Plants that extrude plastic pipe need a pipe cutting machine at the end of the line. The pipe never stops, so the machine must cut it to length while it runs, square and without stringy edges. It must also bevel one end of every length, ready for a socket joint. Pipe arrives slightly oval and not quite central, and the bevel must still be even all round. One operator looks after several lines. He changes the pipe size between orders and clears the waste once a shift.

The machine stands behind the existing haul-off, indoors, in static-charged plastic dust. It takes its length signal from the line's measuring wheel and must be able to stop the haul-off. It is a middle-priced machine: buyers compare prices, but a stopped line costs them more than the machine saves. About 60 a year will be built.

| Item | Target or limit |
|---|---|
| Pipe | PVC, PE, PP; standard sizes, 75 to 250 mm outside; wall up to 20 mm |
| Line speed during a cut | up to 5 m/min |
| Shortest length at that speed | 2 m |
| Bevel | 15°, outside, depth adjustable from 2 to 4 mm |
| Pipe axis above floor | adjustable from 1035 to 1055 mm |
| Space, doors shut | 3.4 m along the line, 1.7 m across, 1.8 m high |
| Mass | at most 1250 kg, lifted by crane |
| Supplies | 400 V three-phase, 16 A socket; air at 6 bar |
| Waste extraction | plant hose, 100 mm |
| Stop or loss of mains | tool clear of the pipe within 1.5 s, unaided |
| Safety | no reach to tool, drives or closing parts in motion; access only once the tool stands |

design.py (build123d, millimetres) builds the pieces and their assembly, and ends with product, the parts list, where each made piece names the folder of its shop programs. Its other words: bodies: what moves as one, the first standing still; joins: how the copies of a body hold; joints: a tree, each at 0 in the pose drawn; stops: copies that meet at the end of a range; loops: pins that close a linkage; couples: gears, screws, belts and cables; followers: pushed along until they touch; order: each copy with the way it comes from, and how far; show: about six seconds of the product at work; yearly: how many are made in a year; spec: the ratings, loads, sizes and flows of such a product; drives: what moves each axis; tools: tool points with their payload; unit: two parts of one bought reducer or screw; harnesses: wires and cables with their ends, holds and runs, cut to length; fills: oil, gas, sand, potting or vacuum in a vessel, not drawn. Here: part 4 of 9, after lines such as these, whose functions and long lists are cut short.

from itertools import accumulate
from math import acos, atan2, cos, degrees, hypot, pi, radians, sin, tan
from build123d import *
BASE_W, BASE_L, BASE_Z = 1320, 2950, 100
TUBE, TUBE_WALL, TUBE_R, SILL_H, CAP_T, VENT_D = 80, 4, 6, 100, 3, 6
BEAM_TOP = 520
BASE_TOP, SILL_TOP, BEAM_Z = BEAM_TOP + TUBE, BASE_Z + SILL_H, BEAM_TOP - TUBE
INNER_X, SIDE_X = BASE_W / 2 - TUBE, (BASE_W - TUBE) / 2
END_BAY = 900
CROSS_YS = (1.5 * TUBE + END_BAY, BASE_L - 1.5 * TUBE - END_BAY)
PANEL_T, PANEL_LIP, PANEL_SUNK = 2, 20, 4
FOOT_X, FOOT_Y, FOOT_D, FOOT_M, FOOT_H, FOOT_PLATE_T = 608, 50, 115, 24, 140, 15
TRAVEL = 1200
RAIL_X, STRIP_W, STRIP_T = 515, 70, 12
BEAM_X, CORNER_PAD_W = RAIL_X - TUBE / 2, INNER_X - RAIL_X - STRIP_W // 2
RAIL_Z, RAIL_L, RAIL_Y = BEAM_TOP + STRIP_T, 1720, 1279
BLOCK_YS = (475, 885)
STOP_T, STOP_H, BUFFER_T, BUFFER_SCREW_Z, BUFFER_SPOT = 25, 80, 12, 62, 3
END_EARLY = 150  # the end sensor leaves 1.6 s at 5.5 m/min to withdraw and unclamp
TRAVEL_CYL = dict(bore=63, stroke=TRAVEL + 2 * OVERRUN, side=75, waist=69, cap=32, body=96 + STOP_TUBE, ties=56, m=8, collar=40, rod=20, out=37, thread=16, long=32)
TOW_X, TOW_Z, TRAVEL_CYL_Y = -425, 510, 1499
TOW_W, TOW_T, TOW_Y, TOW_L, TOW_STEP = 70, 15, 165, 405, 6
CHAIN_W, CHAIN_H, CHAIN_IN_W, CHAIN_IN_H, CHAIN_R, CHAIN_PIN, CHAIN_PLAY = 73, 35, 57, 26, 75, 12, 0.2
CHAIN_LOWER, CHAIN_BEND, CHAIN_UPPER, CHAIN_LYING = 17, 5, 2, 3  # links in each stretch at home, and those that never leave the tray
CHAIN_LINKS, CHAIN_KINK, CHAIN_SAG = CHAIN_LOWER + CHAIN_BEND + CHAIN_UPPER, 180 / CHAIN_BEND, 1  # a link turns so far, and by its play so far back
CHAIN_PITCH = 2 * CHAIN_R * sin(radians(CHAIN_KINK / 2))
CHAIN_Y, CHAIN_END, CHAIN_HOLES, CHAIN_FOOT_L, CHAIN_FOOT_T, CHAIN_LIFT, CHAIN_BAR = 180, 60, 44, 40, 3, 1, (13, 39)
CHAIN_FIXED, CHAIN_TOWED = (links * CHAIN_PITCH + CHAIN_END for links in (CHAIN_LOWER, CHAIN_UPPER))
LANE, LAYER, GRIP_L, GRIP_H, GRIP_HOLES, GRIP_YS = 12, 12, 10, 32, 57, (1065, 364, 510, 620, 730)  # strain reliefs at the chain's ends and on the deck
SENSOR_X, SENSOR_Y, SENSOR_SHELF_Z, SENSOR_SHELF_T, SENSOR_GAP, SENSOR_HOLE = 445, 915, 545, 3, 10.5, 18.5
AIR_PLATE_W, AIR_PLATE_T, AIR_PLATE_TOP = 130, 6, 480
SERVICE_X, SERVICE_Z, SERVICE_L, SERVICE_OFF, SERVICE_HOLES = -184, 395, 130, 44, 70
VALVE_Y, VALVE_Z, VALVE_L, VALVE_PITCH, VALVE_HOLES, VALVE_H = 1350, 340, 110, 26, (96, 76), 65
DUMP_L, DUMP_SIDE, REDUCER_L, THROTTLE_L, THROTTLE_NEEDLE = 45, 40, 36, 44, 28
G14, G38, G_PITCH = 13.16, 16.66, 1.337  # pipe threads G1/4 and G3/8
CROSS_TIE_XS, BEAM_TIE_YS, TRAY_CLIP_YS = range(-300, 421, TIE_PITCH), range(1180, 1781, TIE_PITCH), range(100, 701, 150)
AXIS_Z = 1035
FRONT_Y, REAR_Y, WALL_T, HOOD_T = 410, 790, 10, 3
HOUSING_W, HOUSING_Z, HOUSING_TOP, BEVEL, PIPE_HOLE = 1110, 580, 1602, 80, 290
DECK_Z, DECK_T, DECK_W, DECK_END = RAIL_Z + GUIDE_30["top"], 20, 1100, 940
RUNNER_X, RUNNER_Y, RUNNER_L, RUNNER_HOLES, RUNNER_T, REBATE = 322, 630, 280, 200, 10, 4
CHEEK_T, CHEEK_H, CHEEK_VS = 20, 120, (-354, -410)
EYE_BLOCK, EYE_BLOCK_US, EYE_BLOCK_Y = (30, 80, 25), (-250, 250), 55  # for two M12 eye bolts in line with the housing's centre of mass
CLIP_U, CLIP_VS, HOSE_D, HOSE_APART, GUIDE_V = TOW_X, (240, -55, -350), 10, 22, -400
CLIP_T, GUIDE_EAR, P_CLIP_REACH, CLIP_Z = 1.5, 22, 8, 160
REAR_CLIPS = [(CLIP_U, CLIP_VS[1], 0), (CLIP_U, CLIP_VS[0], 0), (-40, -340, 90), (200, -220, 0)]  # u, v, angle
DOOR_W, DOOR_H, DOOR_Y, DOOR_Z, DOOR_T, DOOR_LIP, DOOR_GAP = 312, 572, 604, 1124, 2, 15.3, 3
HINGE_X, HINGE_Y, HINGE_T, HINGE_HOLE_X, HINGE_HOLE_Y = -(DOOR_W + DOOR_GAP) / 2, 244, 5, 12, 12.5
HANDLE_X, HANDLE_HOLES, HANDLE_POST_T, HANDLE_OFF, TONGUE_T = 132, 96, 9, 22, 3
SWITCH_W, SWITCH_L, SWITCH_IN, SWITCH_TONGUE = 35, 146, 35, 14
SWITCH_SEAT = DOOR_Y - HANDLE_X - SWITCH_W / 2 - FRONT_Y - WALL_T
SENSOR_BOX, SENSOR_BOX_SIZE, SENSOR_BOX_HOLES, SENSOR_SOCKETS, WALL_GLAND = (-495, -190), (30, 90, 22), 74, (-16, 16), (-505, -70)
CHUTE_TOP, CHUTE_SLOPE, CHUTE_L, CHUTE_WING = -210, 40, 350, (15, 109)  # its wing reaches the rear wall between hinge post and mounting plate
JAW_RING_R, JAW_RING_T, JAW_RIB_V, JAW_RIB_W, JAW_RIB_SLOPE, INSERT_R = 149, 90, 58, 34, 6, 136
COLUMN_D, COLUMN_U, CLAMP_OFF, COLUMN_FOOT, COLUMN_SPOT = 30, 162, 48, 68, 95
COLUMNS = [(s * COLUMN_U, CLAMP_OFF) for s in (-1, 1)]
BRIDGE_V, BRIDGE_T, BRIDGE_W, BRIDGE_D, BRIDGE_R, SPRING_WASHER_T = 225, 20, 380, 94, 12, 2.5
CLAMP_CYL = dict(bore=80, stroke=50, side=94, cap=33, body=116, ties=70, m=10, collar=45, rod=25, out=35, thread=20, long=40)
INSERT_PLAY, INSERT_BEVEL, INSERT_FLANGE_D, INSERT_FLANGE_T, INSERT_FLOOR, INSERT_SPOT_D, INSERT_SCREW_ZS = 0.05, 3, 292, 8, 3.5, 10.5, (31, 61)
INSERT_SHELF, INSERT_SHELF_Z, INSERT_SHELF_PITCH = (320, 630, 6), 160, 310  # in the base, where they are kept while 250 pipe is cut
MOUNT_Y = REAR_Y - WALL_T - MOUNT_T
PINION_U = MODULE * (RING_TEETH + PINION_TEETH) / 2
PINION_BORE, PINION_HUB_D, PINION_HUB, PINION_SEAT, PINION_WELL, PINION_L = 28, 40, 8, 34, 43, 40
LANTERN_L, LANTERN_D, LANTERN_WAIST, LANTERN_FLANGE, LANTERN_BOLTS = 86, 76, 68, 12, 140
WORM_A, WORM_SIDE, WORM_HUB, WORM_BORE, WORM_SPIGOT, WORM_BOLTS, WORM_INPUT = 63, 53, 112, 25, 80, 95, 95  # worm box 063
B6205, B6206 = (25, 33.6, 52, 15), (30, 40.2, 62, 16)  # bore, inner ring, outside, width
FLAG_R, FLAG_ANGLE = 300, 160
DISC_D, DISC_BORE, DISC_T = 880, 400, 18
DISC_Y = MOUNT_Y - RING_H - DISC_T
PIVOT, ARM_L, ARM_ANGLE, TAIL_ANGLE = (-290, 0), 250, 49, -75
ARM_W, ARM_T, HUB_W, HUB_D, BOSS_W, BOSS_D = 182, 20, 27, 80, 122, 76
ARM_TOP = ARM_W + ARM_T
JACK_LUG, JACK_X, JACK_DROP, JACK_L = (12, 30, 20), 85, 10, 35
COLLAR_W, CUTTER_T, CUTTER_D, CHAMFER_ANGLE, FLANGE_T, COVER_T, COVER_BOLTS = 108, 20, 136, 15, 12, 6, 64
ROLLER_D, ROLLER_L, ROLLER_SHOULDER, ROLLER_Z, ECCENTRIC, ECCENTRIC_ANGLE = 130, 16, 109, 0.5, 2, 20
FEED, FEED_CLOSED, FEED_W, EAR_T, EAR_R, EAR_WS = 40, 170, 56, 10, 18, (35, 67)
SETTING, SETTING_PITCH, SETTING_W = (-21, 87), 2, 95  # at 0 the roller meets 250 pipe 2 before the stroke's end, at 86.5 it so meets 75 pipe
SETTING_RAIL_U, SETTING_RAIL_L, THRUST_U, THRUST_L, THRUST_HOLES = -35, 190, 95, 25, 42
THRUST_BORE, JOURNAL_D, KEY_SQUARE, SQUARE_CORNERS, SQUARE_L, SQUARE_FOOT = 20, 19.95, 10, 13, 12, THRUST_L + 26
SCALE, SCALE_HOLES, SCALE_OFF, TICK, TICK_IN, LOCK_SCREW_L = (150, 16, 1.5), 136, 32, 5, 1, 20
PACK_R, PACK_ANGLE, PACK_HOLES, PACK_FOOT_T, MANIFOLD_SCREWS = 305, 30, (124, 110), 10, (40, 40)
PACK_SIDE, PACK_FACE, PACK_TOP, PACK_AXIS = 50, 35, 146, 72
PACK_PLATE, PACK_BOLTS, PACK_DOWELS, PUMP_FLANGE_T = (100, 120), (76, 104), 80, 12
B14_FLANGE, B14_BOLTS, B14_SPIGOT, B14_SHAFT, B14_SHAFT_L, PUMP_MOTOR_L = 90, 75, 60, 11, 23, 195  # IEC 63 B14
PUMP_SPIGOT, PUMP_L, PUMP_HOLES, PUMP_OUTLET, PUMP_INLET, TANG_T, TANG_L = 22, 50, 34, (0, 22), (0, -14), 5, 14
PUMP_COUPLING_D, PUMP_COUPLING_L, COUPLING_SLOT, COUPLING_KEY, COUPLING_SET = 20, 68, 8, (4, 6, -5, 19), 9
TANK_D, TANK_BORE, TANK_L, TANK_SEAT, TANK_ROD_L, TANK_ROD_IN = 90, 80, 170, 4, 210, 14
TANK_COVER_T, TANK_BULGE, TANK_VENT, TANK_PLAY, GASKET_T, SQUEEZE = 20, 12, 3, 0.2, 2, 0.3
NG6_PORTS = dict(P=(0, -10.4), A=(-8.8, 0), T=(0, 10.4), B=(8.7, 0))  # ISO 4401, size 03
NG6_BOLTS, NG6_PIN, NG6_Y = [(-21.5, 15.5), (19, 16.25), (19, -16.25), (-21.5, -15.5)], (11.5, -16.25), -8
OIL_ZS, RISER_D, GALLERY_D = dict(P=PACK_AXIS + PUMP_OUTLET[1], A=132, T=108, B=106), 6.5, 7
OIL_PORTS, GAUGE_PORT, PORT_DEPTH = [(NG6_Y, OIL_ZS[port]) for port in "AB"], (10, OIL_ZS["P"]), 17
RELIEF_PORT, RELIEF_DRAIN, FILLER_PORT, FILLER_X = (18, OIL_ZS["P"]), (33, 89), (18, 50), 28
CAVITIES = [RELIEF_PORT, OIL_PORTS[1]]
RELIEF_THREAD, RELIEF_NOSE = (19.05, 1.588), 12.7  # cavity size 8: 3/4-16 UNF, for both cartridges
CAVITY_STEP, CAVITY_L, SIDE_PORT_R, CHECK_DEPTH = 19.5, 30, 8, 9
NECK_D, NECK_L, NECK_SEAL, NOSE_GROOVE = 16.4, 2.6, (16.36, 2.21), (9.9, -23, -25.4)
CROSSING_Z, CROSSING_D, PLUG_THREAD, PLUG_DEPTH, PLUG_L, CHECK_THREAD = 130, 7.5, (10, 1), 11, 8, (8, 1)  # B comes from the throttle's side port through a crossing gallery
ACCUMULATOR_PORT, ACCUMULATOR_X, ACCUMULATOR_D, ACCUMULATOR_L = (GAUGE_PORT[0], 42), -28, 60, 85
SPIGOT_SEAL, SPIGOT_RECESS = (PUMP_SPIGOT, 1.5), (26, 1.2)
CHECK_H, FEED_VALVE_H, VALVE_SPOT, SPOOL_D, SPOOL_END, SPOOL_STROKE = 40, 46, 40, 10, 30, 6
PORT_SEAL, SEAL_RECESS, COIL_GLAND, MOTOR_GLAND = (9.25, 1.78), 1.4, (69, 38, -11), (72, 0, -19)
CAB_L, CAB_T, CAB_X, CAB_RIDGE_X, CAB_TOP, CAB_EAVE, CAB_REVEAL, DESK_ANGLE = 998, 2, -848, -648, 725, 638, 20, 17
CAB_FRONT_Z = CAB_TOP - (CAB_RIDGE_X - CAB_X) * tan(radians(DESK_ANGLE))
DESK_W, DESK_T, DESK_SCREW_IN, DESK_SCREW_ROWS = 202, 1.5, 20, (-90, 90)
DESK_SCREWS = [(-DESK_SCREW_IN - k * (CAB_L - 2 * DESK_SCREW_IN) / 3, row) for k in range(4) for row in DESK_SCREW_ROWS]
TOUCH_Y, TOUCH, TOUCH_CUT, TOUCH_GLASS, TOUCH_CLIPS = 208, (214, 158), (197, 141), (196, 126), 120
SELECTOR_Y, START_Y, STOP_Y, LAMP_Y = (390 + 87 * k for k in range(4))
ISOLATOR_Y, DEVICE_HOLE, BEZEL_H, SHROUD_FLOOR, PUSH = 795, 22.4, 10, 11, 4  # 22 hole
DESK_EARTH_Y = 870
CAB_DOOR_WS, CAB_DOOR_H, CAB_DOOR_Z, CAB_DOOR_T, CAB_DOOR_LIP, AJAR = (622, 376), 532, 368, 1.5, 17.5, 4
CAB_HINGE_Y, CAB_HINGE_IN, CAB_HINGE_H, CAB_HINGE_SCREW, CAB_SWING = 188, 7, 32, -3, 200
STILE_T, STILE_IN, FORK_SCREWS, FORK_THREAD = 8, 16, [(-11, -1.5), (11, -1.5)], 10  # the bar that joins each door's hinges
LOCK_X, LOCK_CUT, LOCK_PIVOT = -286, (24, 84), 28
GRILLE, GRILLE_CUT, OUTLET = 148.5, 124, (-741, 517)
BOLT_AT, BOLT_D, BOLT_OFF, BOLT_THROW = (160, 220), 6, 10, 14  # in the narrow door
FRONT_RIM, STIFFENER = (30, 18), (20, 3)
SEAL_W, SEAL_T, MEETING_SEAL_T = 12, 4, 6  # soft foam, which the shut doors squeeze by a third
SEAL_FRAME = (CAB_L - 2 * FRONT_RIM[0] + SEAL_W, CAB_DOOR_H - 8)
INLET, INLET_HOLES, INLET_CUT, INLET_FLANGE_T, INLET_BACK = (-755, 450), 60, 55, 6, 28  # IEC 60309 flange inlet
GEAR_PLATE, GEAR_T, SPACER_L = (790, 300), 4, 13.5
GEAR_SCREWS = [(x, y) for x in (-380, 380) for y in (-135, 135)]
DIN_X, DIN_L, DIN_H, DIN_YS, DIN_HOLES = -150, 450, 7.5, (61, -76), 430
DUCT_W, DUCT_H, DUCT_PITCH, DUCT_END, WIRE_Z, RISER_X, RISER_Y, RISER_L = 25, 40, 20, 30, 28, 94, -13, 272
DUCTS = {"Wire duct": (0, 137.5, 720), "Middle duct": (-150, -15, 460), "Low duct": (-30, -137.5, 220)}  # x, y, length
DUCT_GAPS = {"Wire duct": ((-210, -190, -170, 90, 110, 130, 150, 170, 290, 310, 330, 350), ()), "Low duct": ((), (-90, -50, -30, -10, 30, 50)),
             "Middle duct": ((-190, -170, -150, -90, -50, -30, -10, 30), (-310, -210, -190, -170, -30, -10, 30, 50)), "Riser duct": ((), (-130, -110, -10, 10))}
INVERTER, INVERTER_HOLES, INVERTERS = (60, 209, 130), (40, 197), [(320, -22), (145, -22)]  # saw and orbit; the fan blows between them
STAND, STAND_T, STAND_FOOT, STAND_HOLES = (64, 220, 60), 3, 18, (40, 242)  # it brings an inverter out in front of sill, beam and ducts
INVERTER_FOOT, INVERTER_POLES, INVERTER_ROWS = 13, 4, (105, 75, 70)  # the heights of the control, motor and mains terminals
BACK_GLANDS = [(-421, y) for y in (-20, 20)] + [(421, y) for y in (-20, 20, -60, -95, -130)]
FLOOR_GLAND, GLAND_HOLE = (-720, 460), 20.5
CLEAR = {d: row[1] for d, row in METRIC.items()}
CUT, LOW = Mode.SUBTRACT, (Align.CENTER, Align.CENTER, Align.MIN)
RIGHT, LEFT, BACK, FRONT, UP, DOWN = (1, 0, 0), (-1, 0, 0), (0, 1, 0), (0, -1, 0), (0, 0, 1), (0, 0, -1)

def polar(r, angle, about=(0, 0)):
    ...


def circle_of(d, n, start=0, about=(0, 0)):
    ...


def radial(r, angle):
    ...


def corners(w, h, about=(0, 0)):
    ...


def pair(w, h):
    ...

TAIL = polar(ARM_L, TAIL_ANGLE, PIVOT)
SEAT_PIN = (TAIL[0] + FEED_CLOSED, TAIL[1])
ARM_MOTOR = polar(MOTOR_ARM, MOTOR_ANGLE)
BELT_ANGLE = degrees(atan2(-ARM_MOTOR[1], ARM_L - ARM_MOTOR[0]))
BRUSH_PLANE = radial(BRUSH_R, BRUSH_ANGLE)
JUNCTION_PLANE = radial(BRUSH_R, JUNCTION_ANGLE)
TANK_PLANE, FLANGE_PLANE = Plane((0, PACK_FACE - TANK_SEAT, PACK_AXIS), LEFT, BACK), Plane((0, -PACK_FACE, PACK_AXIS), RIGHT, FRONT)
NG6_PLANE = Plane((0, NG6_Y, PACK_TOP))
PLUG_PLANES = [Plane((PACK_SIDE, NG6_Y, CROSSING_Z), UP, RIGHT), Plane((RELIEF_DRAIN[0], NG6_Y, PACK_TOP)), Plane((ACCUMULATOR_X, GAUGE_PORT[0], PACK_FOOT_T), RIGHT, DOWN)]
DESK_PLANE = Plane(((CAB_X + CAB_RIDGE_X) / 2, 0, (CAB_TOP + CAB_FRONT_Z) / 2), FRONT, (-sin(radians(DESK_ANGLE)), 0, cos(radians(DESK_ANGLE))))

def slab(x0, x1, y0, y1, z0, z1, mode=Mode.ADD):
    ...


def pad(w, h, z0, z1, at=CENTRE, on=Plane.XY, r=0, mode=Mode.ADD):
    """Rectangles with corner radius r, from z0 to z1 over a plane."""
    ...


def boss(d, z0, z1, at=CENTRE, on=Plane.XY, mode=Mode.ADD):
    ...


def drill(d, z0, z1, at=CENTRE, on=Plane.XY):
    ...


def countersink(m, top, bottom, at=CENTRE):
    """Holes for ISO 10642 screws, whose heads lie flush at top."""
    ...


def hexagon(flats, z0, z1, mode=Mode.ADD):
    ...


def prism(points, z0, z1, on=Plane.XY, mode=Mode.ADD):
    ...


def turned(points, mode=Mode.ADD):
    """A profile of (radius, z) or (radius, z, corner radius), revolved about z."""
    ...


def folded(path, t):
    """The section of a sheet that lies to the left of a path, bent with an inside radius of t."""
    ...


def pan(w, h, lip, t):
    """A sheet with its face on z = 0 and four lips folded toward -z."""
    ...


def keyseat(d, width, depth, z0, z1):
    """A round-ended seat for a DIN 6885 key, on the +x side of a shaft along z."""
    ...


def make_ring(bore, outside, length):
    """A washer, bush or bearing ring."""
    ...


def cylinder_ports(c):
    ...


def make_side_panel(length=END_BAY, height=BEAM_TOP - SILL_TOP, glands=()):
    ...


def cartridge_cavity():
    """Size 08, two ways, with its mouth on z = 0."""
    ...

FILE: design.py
def make_manifold():
    cavity = cartridge_cavity()
    with BuildPart() as block:
        side, tank = PACK_SIDE, TANK_SEAT - PACK_FACE
        slab(-side, side, -PACK_FACE, PACK_FACE, PACK_FOOT_T, PACK_TOP)
        drill(8, PACK_FOOT_T, PACK_FOOT_T + 20, corners(*MANIFOLD_SCREWS))
        drill(TANK_D + TANK_PLAY, 0, TANK_SEAT, on=TANK_PLANE)
        drill(PUMP_SPIGOT, -2 * PACK_FACE, 0, on=TANK_PLANE)
        drill(SPIGOT_RECESS[0], -SPIGOT_RECESS[1], 0, on=TANK_PLANE)  # an O-ring shuts the tank off from the coupling's bore
        drill(CHECK_THREAD[0], -CHECK_DEPTH, 0, [PUMP_OUTLET], TANK_PLANE)
        drill(5, -13, 0, pair(PUMP_HOLES, 0), TANK_PLANE)
        drill(5, -11, 0, pair(PACK_DOWELS, 0), FLANGE_PLANE)
        for on in (TANK_PLANE.offset(TANK_SEAT), FLANGE_PLANE):
            drill(6, -17, 0, corners(*PACK_BOLTS), on)
        drill(5, -14, 0, NG6_BOLTS, NG6_PLANE)  # NG6 subplate
        drill(4, -6, 0, [NG6_PIN], NG6_PLANE)
        for port, (x, y) in NG6_PORTS.items():  # a riser from each port meets its gallery
            drill(RISER_D, (CROSSING_Z if port == "B" else OIL_ZS[port]) - PACK_TOP, 0, [(x, y)], NG6_PLANE)
            if port in "PT":
                drill(GALLERY_D, tank, 4 - NG6_Y - y, [(x, OIL_ZS[port])], Plane.XZ)
            else:
                drill(GALLERY_D, -side, x + 4, [(NG6_Y, OIL_ZS[port])], Plane.YZ)
        drill(G14, -side, PORT_DEPTH - side, OIL_PORTS + [GAUGE_PORT, ACCUMULATOR_PORT], Plane.YZ)
        drill(RISER_D, -side, 0, [GAUGE_PORT], Plane.YZ)
        drill(GALLERY_D, -side, ACCUMULATOR_X, [ACCUMULATOR_PORT], Plane.YZ)
        for on, depth in zip(PLUG_PLANES, (side - NG6_PORTS["B"][0] + 4, PACK_TOP - OIL_ZS["B"] - SIDE_PORT_R, GAUGE_PORT[1] - PACK_FOOT_T)):
            drill(CROSSING_D, -depth, 0, on=on)
            drill(PLUG_THREAD[0], -PLUG_DEPTH, 0, on=on)
        with Locations(*[Plane.YZ.offset(side).location * Pos(*port) for port in CAVITIES]):
            add(cavity, mode=CUT)
        drill(RISER_D, 0, side, CAVITIES, Plane.YZ)
        drill(4, tank, -RELIEF_PORT[0], [RELIEF_DRAIN], Plane.XZ)
        drill(G14, side - PORT_DEPTH, side, [FILLER_PORT], Plane.YZ)
        drill(GALLERY_D, FILLER_X - 4, side, [FILLER_PORT], Plane.YZ)
        drill(RISER_D, tank, -FILLER_PORT[0], [(FILLER_X, FILLER_PORT[1])], Plane.XZ)
    return block.part


def make_pump_flange():
    with BuildPart() as flange:
        pad(*PACK_PLATE, 0, PUMP_FLANGE_T, r=8)
        drill(PUMP_SPIGOT + 2, 0, PUMP_FLANGE_T)
        drill(B14_SPIGOT + 0.05, PUMP_FLANGE_T - 3, PUMP_FLANGE_T)  # IEC 63 B14
        countersink(5, 0, PUMP_FLANGE_T, circle_of(B14_BOLTS, 4, 45))
        drill(CLEAR[6], 0, PUMP_FLANGE_T, corners(*PACK_BOLTS))
        drill(5, 0, PUMP_FLANGE_T, pair(PACK_DOWELS, 0))
    return flange.part


def make_pump_motor_case():
    with BuildPart() as case:
        cowl = 50 - PUMP_MOTOR_L
        with BuildSketch(Plane.XY.offset(-22)):
            Circle(48)
            with PolarLocations(50, 20):
                Rectangle(12, 2.5)  # fins
        extrude(amount=cowl + 22)
        boss(B14_FLANGE, -22, 0)
        boss(B14_SPIGOT, 0, 2.5)
        turned([(0, -PUMP_MOTOR_L), (60, -PUMP_MOTOR_L, 12), (60, cowl), (0, cowl)])
        for r in (15, 26, 37):  # the cowl's grille
            turned([(r, -PUMP_MOTOR_L), (r + 6, -PUMP_MOTOR_L), (r + 6, 3 - PUMP_MOTOR_L), (r, 3 - PUMP_MOTOR_L)], CUT)
        pad(76, 90, 35, 88, [(0, -83)], Plane.YZ, 6)  # terminal box, with the capacitor
        boss(19, -38, MOTOR_GLAND[2], [MOTOR_GLAND[:2]])
        drill(5, -12, 0, circle_of(B14_BOLTS, 4, 45))
        drill(B14_SHAFT + 0.2, -130.1, 3)
        drill(54.6, -110.1, -44.9)
    return case.part


def make_pump_motor_shaft():
    with BuildPart() as shaft:
        boss(B14_SHAFT, -130, B14_SHAFT_L)
        boss(54, -110, -45)  # rotor
        slab(0, B14_SHAFT / 2 + 1.5, -2, 2, 4, 19)  # key
    return shaft.part


def make_pump_coupling():
    with BuildPart() as coupling:  # keyed to the motor, slotted for the pump's tang
        boss(PUMP_COUPLING_D, 0, PUMP_COUPLING_L)
        drill(B14_SHAFT, 0, B14_SHAFT_L)
        keyseat(PUMP_COUPLING_D, *COUPLING_KEY)
        drill(4, 0, PUMP_COUPLING_D, [(0, COUPLING_SET)], Plane.XZ)
        pad(2 * PUMP_COUPLING_D, TANG_T, PUMP_COUPLING_L - COUPLING_SLOT, PUMP_COUPLING_L, mode=CUT)
    return coupling.part


def seal_recesses(at):
    drill(PORT_SEAL[0] + 2 * PORT_SEAL[1], 0, SEAL_RECESS, at)


def make_pump_case():
    with BuildPart() as case:  # it draws at the back and delivers through its face
        pad(46, 62, 0, PUMP_L, r=10)
        boss(PUMP_SPIGOT - 0.04, -5, 0)
        drill(CLEAR[5], 0, PUMP_L, pair(PUMP_HOLES, 0))
        drill(8.1, -5, 30.1)
        drill(20.1, 13.9, 22.1)
        drill(G38, PUMP_L - 12, PUMP_L, [PUMP_INLET])
        drill(GALLERY_D, 14, PUMP_L, [PUMP_INLET])
        drill(GALLERY_D, 0, 22, [PUMP_OUTLET])
        drill(RISER_D, -PUMP_OUTLET[1], -PUMP_INLET[1], [(0, 18)], Plane.XZ)
        seal_recesses([PUMP_OUTLET])
    return case.part


def make_pump_shaft():
    with BuildPart() as shaft:
        boss(8, -TANG_L, 30)
        boss(20, 14, 22)  # the driving gear
        pad(10, 4, -TANG_L, -6, pair(0, TANG_T + 3.9), mode=CUT)
    return shaft.part


def make_strainer():
    with BuildPart() as strainer:
        boss(G38, -10, 0)
        hexagon(22, 0, 10)
        boss(40, 10, 60)
        drill(10, -10, 12)
        drill(36, 12, 58)
        drill(5, 16, 54, circle_of(38, 12))  # windows, with gauze behind them
    return strainer.part


def make_tank_tube():
    return make_ring(TANK_BORE, TANK_D, TANK_L)


def make_tank_gasket():
    return make_ring(TANK_BORE, TANK_D, GASKET_T)


def make_tank_diaphragm():
    with BuildPart() as diaphragm:  # it bulges 30 cm3 each way, and is filled to 15 outward: a cut draws 27, and 18 stay in reserve
        boss(TANK_D, 0, GASKET_T)
    return diaphragm.part


def make_tank_cover():
    with BuildPart() as cover:
        pad(*PACK_PLATE, 0, TANK_COVER_T, r=8)
        drill(TANK_D + TANK_PLAY, 0, TANK_SEAT)
        drill(TANK_BORE, 0, TANK_SEAT + TANK_BULGE)
        drill(TANK_VENT, 0, TANK_COVER_T)
        drill(CLEAR[6], 0, TANK_COVER_T, corners(*PACK_BOLTS))
    return cover.part


def adjuster(z):
    """A setting screw and its lock nut, standing at z."""
    hexagon(13, z, z + 5)
    boss(8, z, z + 18)
    hexagon(4, z + 13, z + 18, CUT)

def cartridge(height):
    """The outside of a valve for the size 8 cavity."""
    boss(RELIEF_NOSE - 0.04, -28, 0)
    root, near, far = NOSE_GROOVE
    turned([(root / 2, near), (RELIEF_NOSE, near), (RELIEF_NOSE, far), (root / 2, far)], CUT)
    boss(NECK_D, -NECK_L, 0)
    boss(RELIEF_THREAD[0], -13, -NECK_L)
    hexagon(22.2, 0, 10)
    boss(19, 10, height)
    adjuster(height)


def make_relief_valve():
    with BuildPart() as valve:
        cartridge(42)
        drill(RISER_D, -28, -21)
        drill(3, -RELIEF_NOSE, RELIEF_NOSE, [(0, -17)], Plane.XZ)
    return valve.part


def make_feed_throttle():
    with BuildPart() as throttle:
        cartridge(34)
        drill(RISER_D, -28, -14)
        drill(4, -RELIEF_NOSE, RELIEF_NOSE, [(0, -17)], Plane.XZ)
    return throttle.part


def make_accumulator():
    with BuildPart() as accumulator:
        r = ACCUMULATOR_D / 2
        boss(G14, -12, 0)
        hexagon(22, 0, 15)
        turned([(0, 15), (r, 15, 15), (r, ACCUMULATOR_L, 15), (0, ACCUMULATOR_L)])
        drill(5, -12, 0)
    return accumulator.part


def make_pump_check():
    with BuildPart() as check:
        boss(CHECK_THREAD[0], -5.5, 0)
        hexagon(4, -5.5, 0, CUT)
    return check.part


def make_oil_gauge():
    with BuildPart() as gauge:
        boss(G14, -12, 0)
        hexagon(17, 0, 30)  # snubber
        turned([(0, 30), (20, 30, 3), (20, 54), (18, 54), (18, 52), (0, 52)])
        pad(1, 16, 52, 52.5, [(0, 6)])  # pointer
        drill(3, -12, 0)
    return gauge.part


def make_filler_plug():
    with BuildPart() as plug:  # DIN 908
        boss(G14, -12, 0)
        boss(18, 0, 3)
        hexagon(6, -4, 3, CUT)
    return plug.part


def ng6_block(height):
    pad(68, 46, 0, height, r=3)
    drill(CLEAR[5], 0, height, NG6_BOLTS)
    seal_recesses(NG6_PORTS.values())


def make_check_valve():
    with BuildPart() as valve:  # it holds the withdrawn arm once the accumulator has run down; A is open, so the pipe can lift the roller
        ng6_block(CHECK_H)
        boss(22, -42, -34, [(0, CHECK_H / 2)], Plane.YZ)
        boss(22, 34, 42, [(0, CHECK_H / 2)], Plane.YZ)
        boss(3, -3, 0, [NG6_PIN])
        drill(RISER_D, 0, CHECK_H, NG6_PORTS.values())
    return valve.part


def make_feed_valve_body():
    with BuildPart() as valve:
        axis, tanks = [(0, FEED_VALVE_H / 2)], pair(35, 0)
        ng6_block(FEED_VALVE_H)
        boss(26, -40, -34, axis, Plane.YZ)  # spring cap
        drill(9.5, VALVE_SPOT, FEED_VALVE_H, NG6_BOLTS)
        drill(SPOOL_D, -SPOOL_END, SPOOL_END, axis, Plane.YZ)
        drill(RISER_D, 0, 14, NG6_PORTS.values())
        drill(RISER_D, 0, 37, [NG6_PORTS["T"]])
        pad(4, 16, 11, 31, [NG6_PORTS["A"], NG6_PORTS["B"]], mode=CUT)  # cored galleries
        pad(4, 20, 11, 31, [(0, -4)], mode=CUT)
        pad(4, 16, 15, 38, tanks, mode=CUT)
        pad(39, 11, 33, 38, [(0, 5.5)], mode=CUT)
    return valve.part


def make_feed_valve_spool():
    with BuildPart() as spool:  # at rest P is open to B, and A to T
        axis = [(0, FEED_VALVE_H / 2)]
        boss(SPOOL_D / 2, SPOOL_STROKE - SPOOL_END, SPOOL_END, axis, Plane.YZ)
        for x in (SPOOL_STROKE - SPOOL_END, -8, 10, SPOOL_END - 4):
            boss(SPOOL_D - 0.04, x, x + 4, axis, Plane.YZ)
    return spool.part


def make_feed_valve_coil():
    with BuildPart() as coil:
        axis, (x, y, z) = FEED_VALVE_H / 2, COIL_GLAND
        boss(45, 34, 92, [(0, axis)], Plane.YZ)
        boss(30, 92, 108, [(0, axis)], Plane.YZ)
        pad(28, 28, -y - 14, 0, [(x, axis)], Plane.XZ, 3)  # plug, ISO 4400 form A
        boss(19, z, axis, [(x, y)])
    return coil.part


# ======== Cabinet; its sheets keep the base's x and z
def cabinet_outline():
    r = 2 * CAB_T
    return [(-INNER_X, CAB_TOP, r), (CAB_RIDGE_X, CAB_TOP, r), (CAB_X, CAB_FRONT_Z, r), (CAB_X, CAB_EAVE, r), (CAB_X + CAB_REVEAL, CAB_EAVE), (CAB_X + CAB_REVEAL, BASE_Z)]


def make_cabinet_end():
    with BuildPart() as sheet:
        prism(cabinet_outline() + [(-INNER_X, BASE_Z)], 0, CAB_T)
        pad(GRILLE_CUT + 0.4, GRILLE_CUT + 0.4, 0, CAB_T, [OUTLET], mode=CUT)
    return sheet.part


def make_cabinet_side():
    with BuildPart() as sheet:
        prism(cabinet_outline() + [(-BASE_W / 2, BASE_Z), (-BASE_W / 2, BASE_TOP, TUBE_R), (-INNER_X, BASE_TOP)], -CAB_T, 0)
        drill(INLET_CUT, -CAB_T, 0, [INLET])
        drill(CLEAR[5], -CAB_T, 0, corners(INLET_HOLES, INLET_HOLES, INLET))
    return sheet.part


def desk_holes(z0, z1, on):
    pad(TOUCH_CUT[0] + 0.5, TOUCH_CUT[1] + 0.5, z0, z1, [(-TOUCH_Y, 0)], on, mode=CUT)
    drill(DEVICE_HOLE, z0, z1, [(-y, 0) for y in (SELECTOR_Y, START_Y, STOP_Y, LAMP_Y, ISOLATOR_Y)], on)
    drill(CLEAR[6], z0, z1, DESK_SCREWS, on)


def make_cabinet_top():
    with BuildPart() as top:
        path = [(-INNER_X - 25, BASE_TOP), (-INNER_X, BASE_TOP)] + [p[:2] for p in cabinet_outline()[:4]] + [(CAB_X + CAB_REVEAL + CAB_T, CAB_EAVE)]
        prism(folded(path, CAB_T), -CAB_L, 0, Plane.XZ)
        desk_holes(-CAB_T - 1, 1, DESK_PLANE)
        pad(90, 30, -CAB_T - 1, 1, [(-DESK_EARTH_Y - 30, 0)], DESK_PLANE, 10, CUT)  # for the desk plate's earth strap
        drill(BOLT_D + 1, CAB_EAVE, CAB_EAVE + CAB_T, [(CAB_X + BOLT_OFF, CAB_L + CAB_T - CAB_DOOR_WS[1] / 2 - BOLT_AT[0])])
    return top.part


def make_desk_plate():
    with BuildPart() as plate:
        pad(CAB_L - 6, DESK_W, 0, DESK_T, [(-CAB_L / 2, 0)], r=3)
        desk_holes(0, DESK_T, Plane.XY)
    return plate.part


def make_cabinet_floor():
    with BuildPart() as floor:
        prism(folded([(CAB_X + CAB_REVEAL + CAB_T, 0), (-BASE_W / 2, 0), (-BASE_W / 2, 25)], CAB_T), -CAB_L, 0, Plane.XZ)
        drill(GLAND_HOLE, 0, CAB_T, [FLOOR_GLAND])
    return floor.part


def make_cabinet_front():
    with BuildPart() as frame:
        slab(-CAB_L / 2, CAB_L / 2, BASE_Z - CAB_DOOR_Z, CAB_EAVE - CAB_DOOR_Z, -CAB_T, 0)
        pad(CAB_L - 2 * FRONT_RIM[0], CAB_DOOR_H - 2 * FRONT_RIM[1], -CAB_T, 0, r=6, mode=CUT)
        drill(CLEAR[5], -CAB_T, 0, corners(CAB_L + 2 * (CAB_T - CAB_HINGE_IN + CAB_HINGE_SCREW), 2 * CAB_HINGE_Y))
    return frame.part


def make_front_stiffener():
    with BuildPart() as angle:
        leg, t = STIFFENER
        prism([(0, 0), (leg, 0), (leg, t), (t, t), (t, leg), (0, leg)], -CAB_L / 2, CAB_L / 2, Plane.YZ)
    return angle.part


def make_cabinet_back():
    return make_side_panel(glands=BACK_GLANDS)


def cabinet_door(width, side):
    pan(width, CAB_DOOR_H, CAB_DOOR_LIP, CAB_DOOR_T)
    pad(2 * CAB_HINGE_IN + 28, CAB_HINGE_H + 1, -CAB_DOOR_LIP, 0, [(side * width / 2, s * CAB_HINGE_Y) for s in (-1, 1)], mode=CUT)


def make_wide_door():
    with BuildPart() as door:
        cabinet_door(CAB_DOOR_WS[0], 1)
        pad(GRILLE_CUT + 0.4, GRILLE_CUT + 0.4, -CAB_DOOR_T, 0, mode=CUT)
        pad(LOCK_CUT[0] + 0.4, LOCK_CUT[1] + 0.4, -CAB_DOOR_T, 0, [(LOCK_X, 0)], mode=CUT)
    return door.part


def make_narrow_door():
    with BuildPart() as door:
        cabinet_door(CAB_DOOR_WS[1], -1)
        drill(BOLT_D + 1, -CAB_DOOR_H / 2, CAB_DOOR_T - CAB_DOOR_H / 2, [(BOLT_AT[0], -BOLT_OFF)], Plane.XZ)
    return door.part


def make_door_stile():
    with BuildPart() as stile:  # y is the hinges' axis; it is as deep as the door's lips
        end, screws = CAB_DOOR_H / 2 - 2 * CAB_DOOR_T, [(s * CAB_HINGE_Y + y, z) for s in (-1, 1) for y, z in FORK_SCREWS]
        slab(-STILE_IN - STILE_T, -STILE_IN, -end, end, CAB_HINGE_IN - CAB_DOOR_LIP, CAB_HINGE_IN - CAB_DOOR_T)
        drill(CLEAR[4], -STILE_IN - STILE_T, -STILE_IN, screws, Plane.YZ)
    return stile.part


def make_foam_strip(w, h, t):
    with BuildPart() as strip:
        pad(w, h, 0, t)
    return strip.part


def make_cabinet_seal():
    return make_foam_strip(SEAL_FRAME[0] + SEAL_W, SEAL_W, SEAL_T)


def make_upright_seal():
    return make_foam_strip(SEAL_W, SEAL_FRAME[1] - SEAL_W, SEAL_T)


def make_meeting_seal():
    return make_foam_strip(SEAL_W, CAB_DOOR_H, MEETING_SEAL_T)


def make_bolt_guide():
    with BuildPart() as guide:  # the bolt runs along y; the door's skin lies at +z
        pad(26, 50, BOLT_OFF - CAB_DOOR_T - 2, BOLT_OFF - CAB_DOOR_T, r=2)
        pad(10, 50, -5, BOLT_OFF - CAB_DOOR_T)
        drill(BOLT_D + 0.1, -25, 25, on=Plane.XZ)
        pad(4.2, BOLT_THROW + 4, -5, 0, mode=CUT)
    return guide.part


def make_shoot_bolt():
    with BuildPart() as bolt:
        boss(BOLT_D, 12 + BOLT_THROW, BOLT_AT[1] - CAB_DOOR_H / 2, on=Plane.XZ)
        chamfer(bolt.edges().sort_by(Axis.Y)[-1], 1)
        boss(4, -10, 0, [(0, -BOLT_THROW / 2)])
        boss(9, -16, -10, [(0, -BOLT_THROW / 2)])
    return bolt.part


def make_mains_inlet():
    with BuildPart() as inlet:
        pad(75, 75, 0, INLET_FLANGE_T, r=6)
        boss(INLET_CUT - 1, -INLET_BACK, 0)
        boss(61, 0, 52)
        drill(56.5, 15, 52)
        boss(5, 15, 50, circle_of(26.5, 5, 270))
        drill(CLEAR[5], 0, INLET_FLANGE_T, corners(INLET_HOLES, INLET_HOLES))
    return inlet.part


def make_corner_hinge_foot():
    with BuildPart() as foot:  # the pin is y, the door lies toward -x
        prism([(-9, CAB_HINGE_IN - CAB_REVEAL), (9, CAB_HINGE_IN - CAB_REVEAL), (9, 9, 2), (-9, 9, 2)], -6, 6, Plane.XZ)
        boss(6, -CAB_HINGE_H / 2, CAB_HINGE_H / 2, on=Plane.XZ)
        drill(5, CAB_HINGE_IN - CAB_REVEAL, -4, [(CAB_HINGE_SCREW, 0)])
    return foot.part


def make_corner_hinge_fork():
    with BuildPart() as fork:
        prism([(-13.5, -9), (9, -9, 2), (9, 9, 2), (-13.5, 9)], -CAB_HINGE_H / 2, CAB_HINGE_H / 2, Plane.XZ)
        slab(-STILE_IN, 0, -CAB_HINGE_H / 2, CAB_HINGE_H / 2, -9, CAB_HINGE_IN - CAB_DOOR_T)  # under the door's skin
        slab(-13, 9, -6.1, 6.1, -9, 9, CUT)
        drill(6.1, -CAB_HINGE_H, CAB_HINGE_H, on=Plane.XZ)
        drill(4, -STILE_IN, FORK_THREAD - STILE_IN, FORK_SCREWS, Plane.YZ)
    return fork.part


def make_lock_body():
    with BuildPart() as body:
        pad(32, 94, 0, 5, r=4)
        pad(*LOCK_CUT, -CAB_DOOR_LIP, 0)
        pad(18, 62, -6, 5, [(0, -10)], mode=CUT)
        drill(10.1, -CAB_DOOR_LIP, 5, [(0, LOCK_PIVOT)])
    return body.part


def make_lock_handle():
    with BuildPart() as handle:
        boss(10, -22, 5.1)
        prism([(10, 5.1), (10, 11), (-6, 11), (-66, 26), (-67, 21), (-6, 5.1)], -8, 8, Plane.YZ)
        slab(-9, 9, -42, 9, -22, -CAB_DOOR_LIP - 0.1)  # the cam turns behind the narrow door's lip
    return handle.part


def make_lock_clamp():
    with BuildPart() as clamp:
        pad(LOCK_CUT[0] + 8, LOCK_CUT[1] + 12, -CAB_DOOR_T - 8, -CAB_DOOR_T)
        pad(*LOCK_CUT, -20, 0, mode=CUT)
    return clamp.part


def make_grille(wall, depth):
    with BuildPart() as grille:
        pad(GRILLE, GRILLE, 0, 5, r=3)
        pad(GRILLE_CUT - 4, GRILLE_CUT - 4, 0, 2, mode=CUT)
        for k in range(12):  # louvres, open below
            y = 11.5 * k - 66
            prism([(y, 5), (y + 10, 5), (y + 2, 13), (y, 13)], 1 - GRILLE / 2, GRILLE / 2 - 1, Plane.YZ)
            prism([(y - 1, 1), (y + 8, 1), (y + 8, 5), (y + 1.5, 11.5), (y - 1, 11.5)], 2 - GRILLE_CUT / 2, GRILLE_CUT / 2 - 2, Plane.YZ, CUT)
        pad(GRILLE_CUT, GRILLE_CUT, -22, 0)
        for s in (-1, 1):  # catches
            prism([(s * GRILLE_CUT / 2, -wall), (s * (GRILLE_CUT / 2 + 0.8), -wall), (s * GRILLE_CUT / 2, -wall - 6)], -15, 15, Plane.YZ)
        pad(GRILLE_CUT - 4, GRILLE_CUT - 4, -22, 0, mode=CUT)
        if depth:
            pad(GRILLE_CUT - 2, GRILLE_CUT - 2, -depth, -22)  # fan 120 x 25
            drill(114, -depth, -22)
            boss(50, -depth, -24)
            pad(116, 5, -depth, 4 - depth)
            pad(5, 116, -depth, 4 - depth)
            with Locations(*[Rot(0, 0, 72 * k) * Pos(38, 0, 14 - depth) * Rot(35, 0, 0) for k in range(5)]):
                Box(32, 30, 1.5)
    return grille.part


def make_touch_panel():
    with BuildPart() as panel:
        pad(*TOUCH, 0, 7, r=4)
        chamfer(panel.edges().group_by(Axis.Z)[-1], 1.5)
        pad(*TOUCH_CUT, -39, 0)
        pad(TOUCH_GLASS[0] + 2, TOUCH_GLASS[1] + 2, 6, 7, [(0, 10)], mode=CUT)  # the glass is bedded on tape
        pad(8, 2, -16, -10, corners(TOUCH_CLIPS, TOUCH_CUT[1] - 2), mode=CUT)  # slots for the clips
        pad(12, 5, -16, -10, corners(TOUCH_CLIPS, TOUCH_CUT[1] - 9), mode=CUT)
    return panel.part


def make_touch_screen():
    with BuildPart() as screen:
        pad(*TOUCH_GLASS, 6, 7, [(0, 10)])
        pad(154, 86, 6.7, 7, [(0, 10)], mode=CUT)
    return screen.part


def make_touch_clip():
    with BuildPart() as clip:  # the panel's side is y = 0
        slab(-8, 8, 0, 8, -DESK_T - CAB_T - 16, -DESK_T - CAB_T)
        for s in (-1, 1):
            prism([(s * x, y) for x, y in ((3, 0), (4, 0), (4, -2), (4.4, -2), (3.6, -6), (3, -6))], -16, -10)
    return clip.part


def make_bezel(d, height, pocket=0):
    """The fixed part of a 22 mm desk device."""
    with BuildPart() as bezel:
        boss(d, 0, height)
        chamfer(bezel.edges().sort_by(Axis.Z)[-1], 1)
        boss(22, -16, 0)
        if pocket:
            drill(16.1, height - pocket, height)
    return bezel.part


def make_contact_block(w=30, h=42, depth=44):
    with BuildPart() as block:
        pad(w, h, 0, depth, r=3)
        drill(22, 0, 14)
    return block.part


def make_lamp_lens():
    with BuildPart() as lens:
        turned([(0, 0), (14, 0), (14, 8, 3), (0, 8)])
    return lens.part


def make_mushroom(stroke):
    with BuildPart() as head:
        turned([(0, -8), (8, -8), (8, stroke), (14, stroke), (15, stroke + 8), (20, stroke + 13), (20, stroke + 20, 2), (0, stroke + 22)])
    return head.part


def make_stop_shroud():
    with BuildPart() as shroud:
        turned([(0, -16), (11, -16), (11, 0), (32, 0), (32, 14), (27, 42), (24, 42), (24, SHROUD_FLOOR), (0, SHROUD_FLOOR)])
        prism([(-13, 16, 6), (13, 16, 6), (19, 43), (-19, 43)], -35, 35, Plane.XZ, CUT)
        drill(16.1, -2, SHROUD_FLOOR)
        drill(7, -35, 35, [(0, SHROUD_FLOOR + 5)], Plane.YZ)  # drain holes
    return shroud.part


def make_selector_knob():
    with BuildPart() as knob:
        boss(16, -8, 0)
        boss(23, 0, 3)
        prism([(-13, 3), (13, 3), (11, 19, 2), (-11, 19, 2)], -4, 4, Plane.XZ)
    return knob.part


def make_isolator_knob():
    with BuildPart() as knob:
        turned([(0, -8), (8, -8), (8, 0), (32, 0), (30, 20, 2), (0, 20)])
        prism([(-38, 4), (30, 4), (30, 20), (14, 40, 4), (-34, 40, 4)], -8, 8, Plane.XZ)
        drill(7, 0, 20, [(12, 20), (12, -20)])  # for padlocks
    return knob.part


def make_gear_spacer():
    return make_ring(8, 18, SPACER_L)


def make_gear_plate():
    with BuildPart() as plate:
        pad(*GEAR_PLATE, -GEAR_T, 0, r=5)
        drill(CLEAR[8], -GEAR_T, 0, GEAR_SCREWS)
        drill(4, -GEAR_T, 0, rail_screws() + inverter_screws(STAND_HOLES))
    return plate.part


def rail_screws():
    rails = [(DIN_X + x, y) for y in DIN_YS for x, _ in pair(DIN_HOLES, 0)]
    ducts = [(x + s * (length / 2 - DUCT_END), y) for x, y, length in DUCTS.values() for s in (-1, 1)]
    return rails + ducts + [(RISER_X, RISER_Y + s * (RISER_L / 2 - DUCT_END)) for s in (-1, 1)]


def inverter_screws(holes):
    return [p for at in INVERTERS for p in corners(*holes, at)]


def make_inverter_stand():
    with BuildPart() as stand:
        (width, length, top), t = STAND, STAND_T
        side = [(length / 2 + STAND_FOOT, t), (length / 2, t), (length / 2, top)]
        prism(folded(side + [(-y, z) for y, z in side[::-1]], t), -width / 2, width / 2, Plane.YZ)
        drill(CLEAR[4], 0, t, corners(*STAND_HOLES))
        drill(4, top - t, top, corners(*INVERTER_HOLES))
    return stand.part


def make_din_rail():
    with BuildPart() as rail:  # 35 x 7.5
        pad(DIN_L, 27, 0, 7.5)
        pad(DIN_L, 35, 6.5, 7.5)
        pad(DIN_L, 25, 1, 7.5, mode=CUT)
        drill(CLEAR[4], 0, 1, pair(DIN_HOLES, 0))
    return rail.part


def make_duct(name):
    with BuildPart() as duct:
        middle, _, length = DUCTS.get(name, (0, 0, RISER_L))
        slots = [(x, 0) for x in range(-middle % DUCT_PITCH - 20 * DUCT_PITCH, length, DUCT_PITCH) if abs(x) <= length / 2 - 8]
        pad(length, DUCT_W, 0, DUCT_H)
        pad(length, DUCT_W - 2, 1, DUCT_H, mode=CUT)
        pad(10, DUCT_W, 12, DUCT_H, slots, mode=CUT)
        pad(length, 1, DUCT_H - 5, DUCT_H - 3, pair(0, DUCT_W), mode=CUT)
        pad(DUCT_PITCH, 4, 12, DUCT_H, [(x - middle, s * DUCT_W / 2) for s, gaps in zip((-1, 1), DUCT_GAPS[name]) for x in gaps], mode=CUT)
        drill(CLEAR[4], 0, 1, pair(length - 2 * DUCT_END, 0))
    return duct.part


def make_duct_cover(length):
    with BuildPart() as cover:
        y = DUCT_W / 2
        side = [(0, 0), (y, 0), (y, -3), (y - 0.5, -3), (y, -5), (y + 1, -5), (y + 1, 1), (0, 1)]
        prism(side, -length / 2, length / 2, Plane.YZ)
        mirror(about=Plane.XZ)
    return cover.part


def pole_x(k, width, poles):
    return width * ((k + 0.5) / poles - 0.5)


def make_rail_device(w, h, depth, nose, shoulder, poles):
    with BuildPart() as device:  # z = 0 is the rail's face
        pad(w, h, -4, shoulder)
        pad(w, nose, shoulder, depth)
        pad(w, 35.2, -1, 0, mode=CUT)
        pad(w, 33.8, -4, -1, mode=CUT)
        drill(4, shoulder - 4, shoulder, [(pole_x(k, w, poles), s * (h + nose) / 4) for k in range(poles) for s in (-1, 1)])  # clamp screws
        for s in (-1, 1):
            drill(4, s * h / 2, s * (h / 2 - 1), [(pole_x(k, w, poles), WIRE_Z - DIN_H) for k in range(poles)], Plane.XZ)
    return device.part


def make_inverter():
    with BuildPart() as inverter:
        w, h, depth = INVERTER
        pad(w, h, 0, 3)
        pad(w, h - 2 * INVERTER_FOOT, 3, depth, r=4)
        pad(5, h, 12, 50, [(x, 0) for x in range(-20, 21, 10)], mode=CUT)  # heat sink
        pad(40, 60, depth - 1, depth, [(0, 20)], mode=CUT)  # keypad
        drill(5, 0, 3, corners(*INVERTER_HOLES))
    return inverter.part


def make_gland(cable):
    with BuildPart() as gland:
        boss(20, -10, 0)
        hexagon(24, 0, 6)
        turned([(0, 6), (11.5, 6), (11.5, 26, 5), (0, 26)])
        drill(13, -10, 10)
        drill(cable, 10, 26)
    return gland.part


def make_encoder_plug():
    with BuildPart() as plug:
        turned([(0, 0), (5, 0), (5, 6), (9, 6), (9, 14), (7, 14), (7.5, 30), (9.5, 30), (9.5, 42), (7, 42), (7, 47), (0, 47)])
    return plug.part


# ======== Where the pieces sit
def aim(point, way, across=None):
    """A frame with its z along way and its x along across."""
    return Plane(origin=point, x_dir=across, z_dir=way).location


def face(y):
    """On the pipe's axis: x is u, y is v, z points to the infeed."""
    return aim((0, y, AXIS_Z), FRONT, RIGHT)


def spots(frame, points, z=0, turn=Location()):
    return [frame * Pos(x, y, z) * turn for x, y in points]


def within(frames, places):
    return [frame * place for frame in frames for place in places]


def up(z):
    return Pos(0, 0, z)


def kink(pin, travel):
    """The angle at a pin of the drag chain, counted from its fixed end; the bend rolls on by half the travel."""
    turned_by = lambda links: (max(links, 0) ** 2 - max(links - CHAIN_BEND, 0) ** 2) / 2
    into_bend = pin - CHAIN_LOWER + travel / (2 * CHAIN_PITCH)
    return CHAIN_KINK * (turned_by(into_bend + 1) - 2 * turned_by(into_bend) + turned_by(into_bend - 1))


HERE, FLIP, HALF_TURN, TO_X, TO_Y = Location(), Rot(180, 0, 0), Rot(0, 0, 180), Rot(0, 90, 0), Rot(-90, 0, 0)
SIDES = (-1, 1)
BAY_Y, BAY_Z, PANEL_X = TUBE + END_BAY / 2, (SILL_TOP + BEAM_TOP) / 2, BASE_W / 2 - PANEL_SUNK
ENDS = [aim((0, 0, 0), FRONT, RIGHT), aim((0, BASE_L, 0), BACK, LEFT)]
FEET = spots(HERE, corners(2 * FOOT_X, BASE_L - 2 * FOOT_Y, (0, BASE_L / 2)))
EYES = spots(HERE, corners(2 * RAIL_X, BASE_L - TUBE, (0, BASE_L / 2)))
STOPS = [aim((RAIL_X, FRONT_Y - BUFFER_T, RAIL_Z), BACK, LEFT), aim((RAIL_X, DECK_END + TRAVEL + BUFFER_T, RAIL_Z), FRONT, RIGHT)]
DAMPER_POST = Pos(-2 * RAIL_X, 0) * STOPS[0]
DAMPER = DAMPER_POST * Pos(0, BUFFER_SCREW_Z, BUFFER_T)
RAILS = [aim((s * RAIL_X, RAIL_Y, RAIL_Z), UP, BACK) for s in SIDES]
BLOCKS = [aim((s * RAIL_X, y, RAIL_Z), UP, way) for s in SIDES for y, way in zip(BLOCK_YS, (BACK, FRONT))]
PUSHER = aim((TOW_X, TRAVEL_CYL_Y, TOW_Z), FRONT, DOWN)
TRAVEL_PORTS = [PUSHER * Pos(0, TRAVEL_CYL["side"] / 2, z) * Rot(-90, 0, a) for z, a in zip(cylinder_ports(TRAVEL_CYL), (0, -75))]
LUG = aim((TOW_X, TOW_Y, TOW_Z), FRONT, RIGHT)
COUPLING = LUG * up(-TOW_T) * FLIP
CHAIN_TRAY = Pos(TOW_X, CHAIN_Y, DECK_Z + CHAIN_LIFT - 2 * CHAIN_R)
CHAIN_FEET = spots(CHAIN_TRAY, [(x, CHAIN_FIXED) for x, _ in pair(CHAIN_HOLES, 0)])
CHAIN = list(accumulate(range(1, CHAIN_LINKS + 1), lambda link, k: link * Pos(0, CHAIN_PITCH) * Rot(kink(k, 0), 0, 0),
                        initial=CHAIN_TRAY * Pos(0, CHAIN_LOWER * CHAIN_PITCH, CHAIN_H / 2) * HALF_TURN))
TRAY_CLIPS = [CHAIN_TRAY * aim((0, y, -PANEL_T), DOWN, LEFT) for y in TRAY_CLIP_YS]
GRIPS = [Pos(TOW_X, y, z) for y, z in zip(GRIP_YS, (CHAIN_TRAY.position.Z, DECK_Z, *3 * [DECK_Z + DECK_T]))]
STUDS = [aim((-150, TUBE, CLIP_Z), BACK, UP), aim((-INNER_X, BAY_Y, CLIP_Z), RIGHT, UP), aim((-460, CROSS_YS[0], BASE_Z + TUBE), UP, RIGHT)]
SHELVES = [Pos(SENSOR_X, y, SENSOR_SHELF_Z) for y in (SENSOR_Y, SENSOR_Y + TRAVEL - END_EARLY)]
SERVICE = aim((SERVICE_X, TUBE + AIR_PLATE_T, SERVICE_Z), BACK, LEFT)
DUMP = SERVICE * aim((-SERVICE_L / 2, 0, SERVICE_OFF), LEFT, UP)
DUMP_KNOB = DUMP * up(DUMP_L / 2) * TO_X
VALVES = aim((AIR_PLATE_T - BEAM_X, VALVE_Y, VALVE_Z), RIGHT, BACK)
RUNNERS = [aim((s * RUNNER_X, RUNNER_Y, DECK_Z), UP, (s, 0, 0)) for s in SIDES]
FACE, REAR, MOUNT, RING, HEAD = (face(y) for y in (FRONT_Y, REAR_Y, REAR_Y - WALL_T, MOUNT_Y, DISC_Y))
DOOR = aim((-HOUSING_W / 2, DOOR_Y, DOOR_Z), LEFT, FRONT)
CHAMBER = FACE * up(-WALL_T)
CHUTE = Pos(HOOD_T - HOUSING_W / 2, FRONT_Y + WALL_T, AXIS_Z + CHUTE_TOP) * Rot(0, CHUTE_SLOPE, 0)
HOUSING_LUGS = [Pos(s * RAIL_X, FRONT_Y + WALL_T, DECK_Z + DECK_T + CHEEK_H) for s in SIDES]
EYE_BLOCKS = [Pos(u, FRONT_Y + WALL_T, HOUSING_TOP - HOOD_T) for u in EYE_BLOCK_US]
HINGES = spots(DOOR, [(HINGE_X, s * HINGE_Y) for s in SIDES])
HANDLE = DOOR * Pos(HANDLE_X, 0)
SWITCH = aim((SWITCH_IN + (SWITCH_W - HOUSING_W) / 2, FRONT_Y + WALL_T + SWITCH_SEAT, DOOR_Z), BACK, LEFT)
CLIPS = spots(FACE, [(CLIP_U, v) for v in CLIP_VS])
WALL_CLIPS = [REAR * Pos(u, v) * Rot(0, 0, a) * Rot(0, 180, 0) for u, v, a in REAR_CLIPS]
HEAD_BOX = REAR * Pos(*SENSOR_BOX) * Rot(0, 180, 0)
CLAMPS = [FACE, aim((0, REAR_Y, AXIS_Z), BACK, LEFT)]
PILLARS = within(CLAMPS, [Pos(u, 0, w) * TO_Y for u, w in COLUMNS])
STORE = Pos(INSERT_SHELF[0] / 2 - INNER_X, CROSS_YS[1] + (TUBE + INSERT_SHELF[1]) / 2, INSERT_SHELF_Z)
NESTS = within(spots(STORE, pair(0, INSERT_SHELF_PITCH), INSERT_SHELF[2] + INSERT_FLANGE_T + JAW_RING_T, FLIP), [HERE, HALF_TURN])
RAMS = within(CLAMPS, [Pos(0, BRIDGE_V + BRIDGE_T, CLAMP_OFF) * Rot(90, 0, 0)])
CLAMP_PORTS = [ram * Pos(0, CLAMP_CYL["side"] / 2, z) * Rot(-90, 0, 90 - s * a) for ram, s in zip(RAMS, SIDES) for z, a in zip(cylinder_ports(CLAMP_CYL), (10, 80))]
PINION = RING * Pos(PINION_U, 0)
GEARBOX = PINION * up(-LANTERN_L - WORM_SIDE)
PINION_ENDS = [PINION * up(PINION_SEAT), GEARBOX * up(-WORM_HUB / 2) * FLIP]
ORBIT_MOTOR = GEARBOX * Pos(WORM_A, WORM_INPUT) * Rot(90, 0, 180)
FLAG = Pos(*polar(FLAG_R, FLAG_ANGLE))
CARRIER = HEAD * up(-DISC_T) * FLIP
BRUSH = MOUNT * BRUSH_PLANE.location
BRUSH_COVER = BRUSH * up(-WALL_T) * FLIP
PIN = HEAD * Pos(*PIVOT)
ARM = PIN * Rot(0, 0, ARM_ANGLE)
SAW = ARM * Pos(ARM_L, 0)
CHIP_HOOD = SAW * up(BOSS_W - COVER_T) * FLIP
ROLLER_SLEEVE = SAW * radial(ECCENTRIC, ECCENTRIC_ANGLE).location * up(BOSS_W)
ROLLER = ROLLER_SLEEVE * up(ROLLER_Z)
SAW_BEARINGS = [SAW * up(BOSS_W), SAW * up(ARM_TOP - B6205[3])]
SAW_MOTOR = ARM * Pos(*ARM_MOTOR, ARM_W) * Rot(0, 0, BELT_ANGLE)
PULLEYS = [SAW * up(ARM_TOP), SAW_MOTOR * up(ARM_T)]
JACK = SAW_MOTOR * up(-JACK_DROP) * TO_X

SEAT = HEAD * Pos(*SEAT_PIN)
FEEDER = SEAT * up(FEED_W) * HALF_TURN
SETTING_RAIL = HEAD * Pos(SETTING_RAIL_U, TAIL[1])
SETTER = HEAD * Pos(THRUST_U, TAIL[1], SETTING_W) * TO_X
THRUST = HEAD * Pos(THRUST_U + THRUST_L / 2, TAIL[1])
SETTING_LOCK = THRUST * up(SETTING_W + JOURNAL_D / 2 + LOCK_SCREW_L)
PACK, ROTOR_BOX = HEAD * radial(PACK_R, PACK_ANGLE).location, HEAD * JUNCTION_PLANE.location
TANK, PUMP_FLANGE, SUBPLATE = (PACK * on.location for on in (TANK_PLANE, FLANGE_PLANE, NG6_PLANE))
PUMP_MOTOR, FEED_VALVE = PUMP_FLANGE * up(PUMP_FLANGE_T) * FLIP, SUBPLATE * up(CHECK_H)
PUMP_COUPLING = PUMP_MOTOR * up(3)
TANK_COVER = TANK * up(TANK_L + 2 * (GASKET_T - SQUEEZE) - TANK_SEAT)
PACK_OUTSIDE = PACK * aim((PACK_SIDE, 0, 0), RIGHT, BACK)
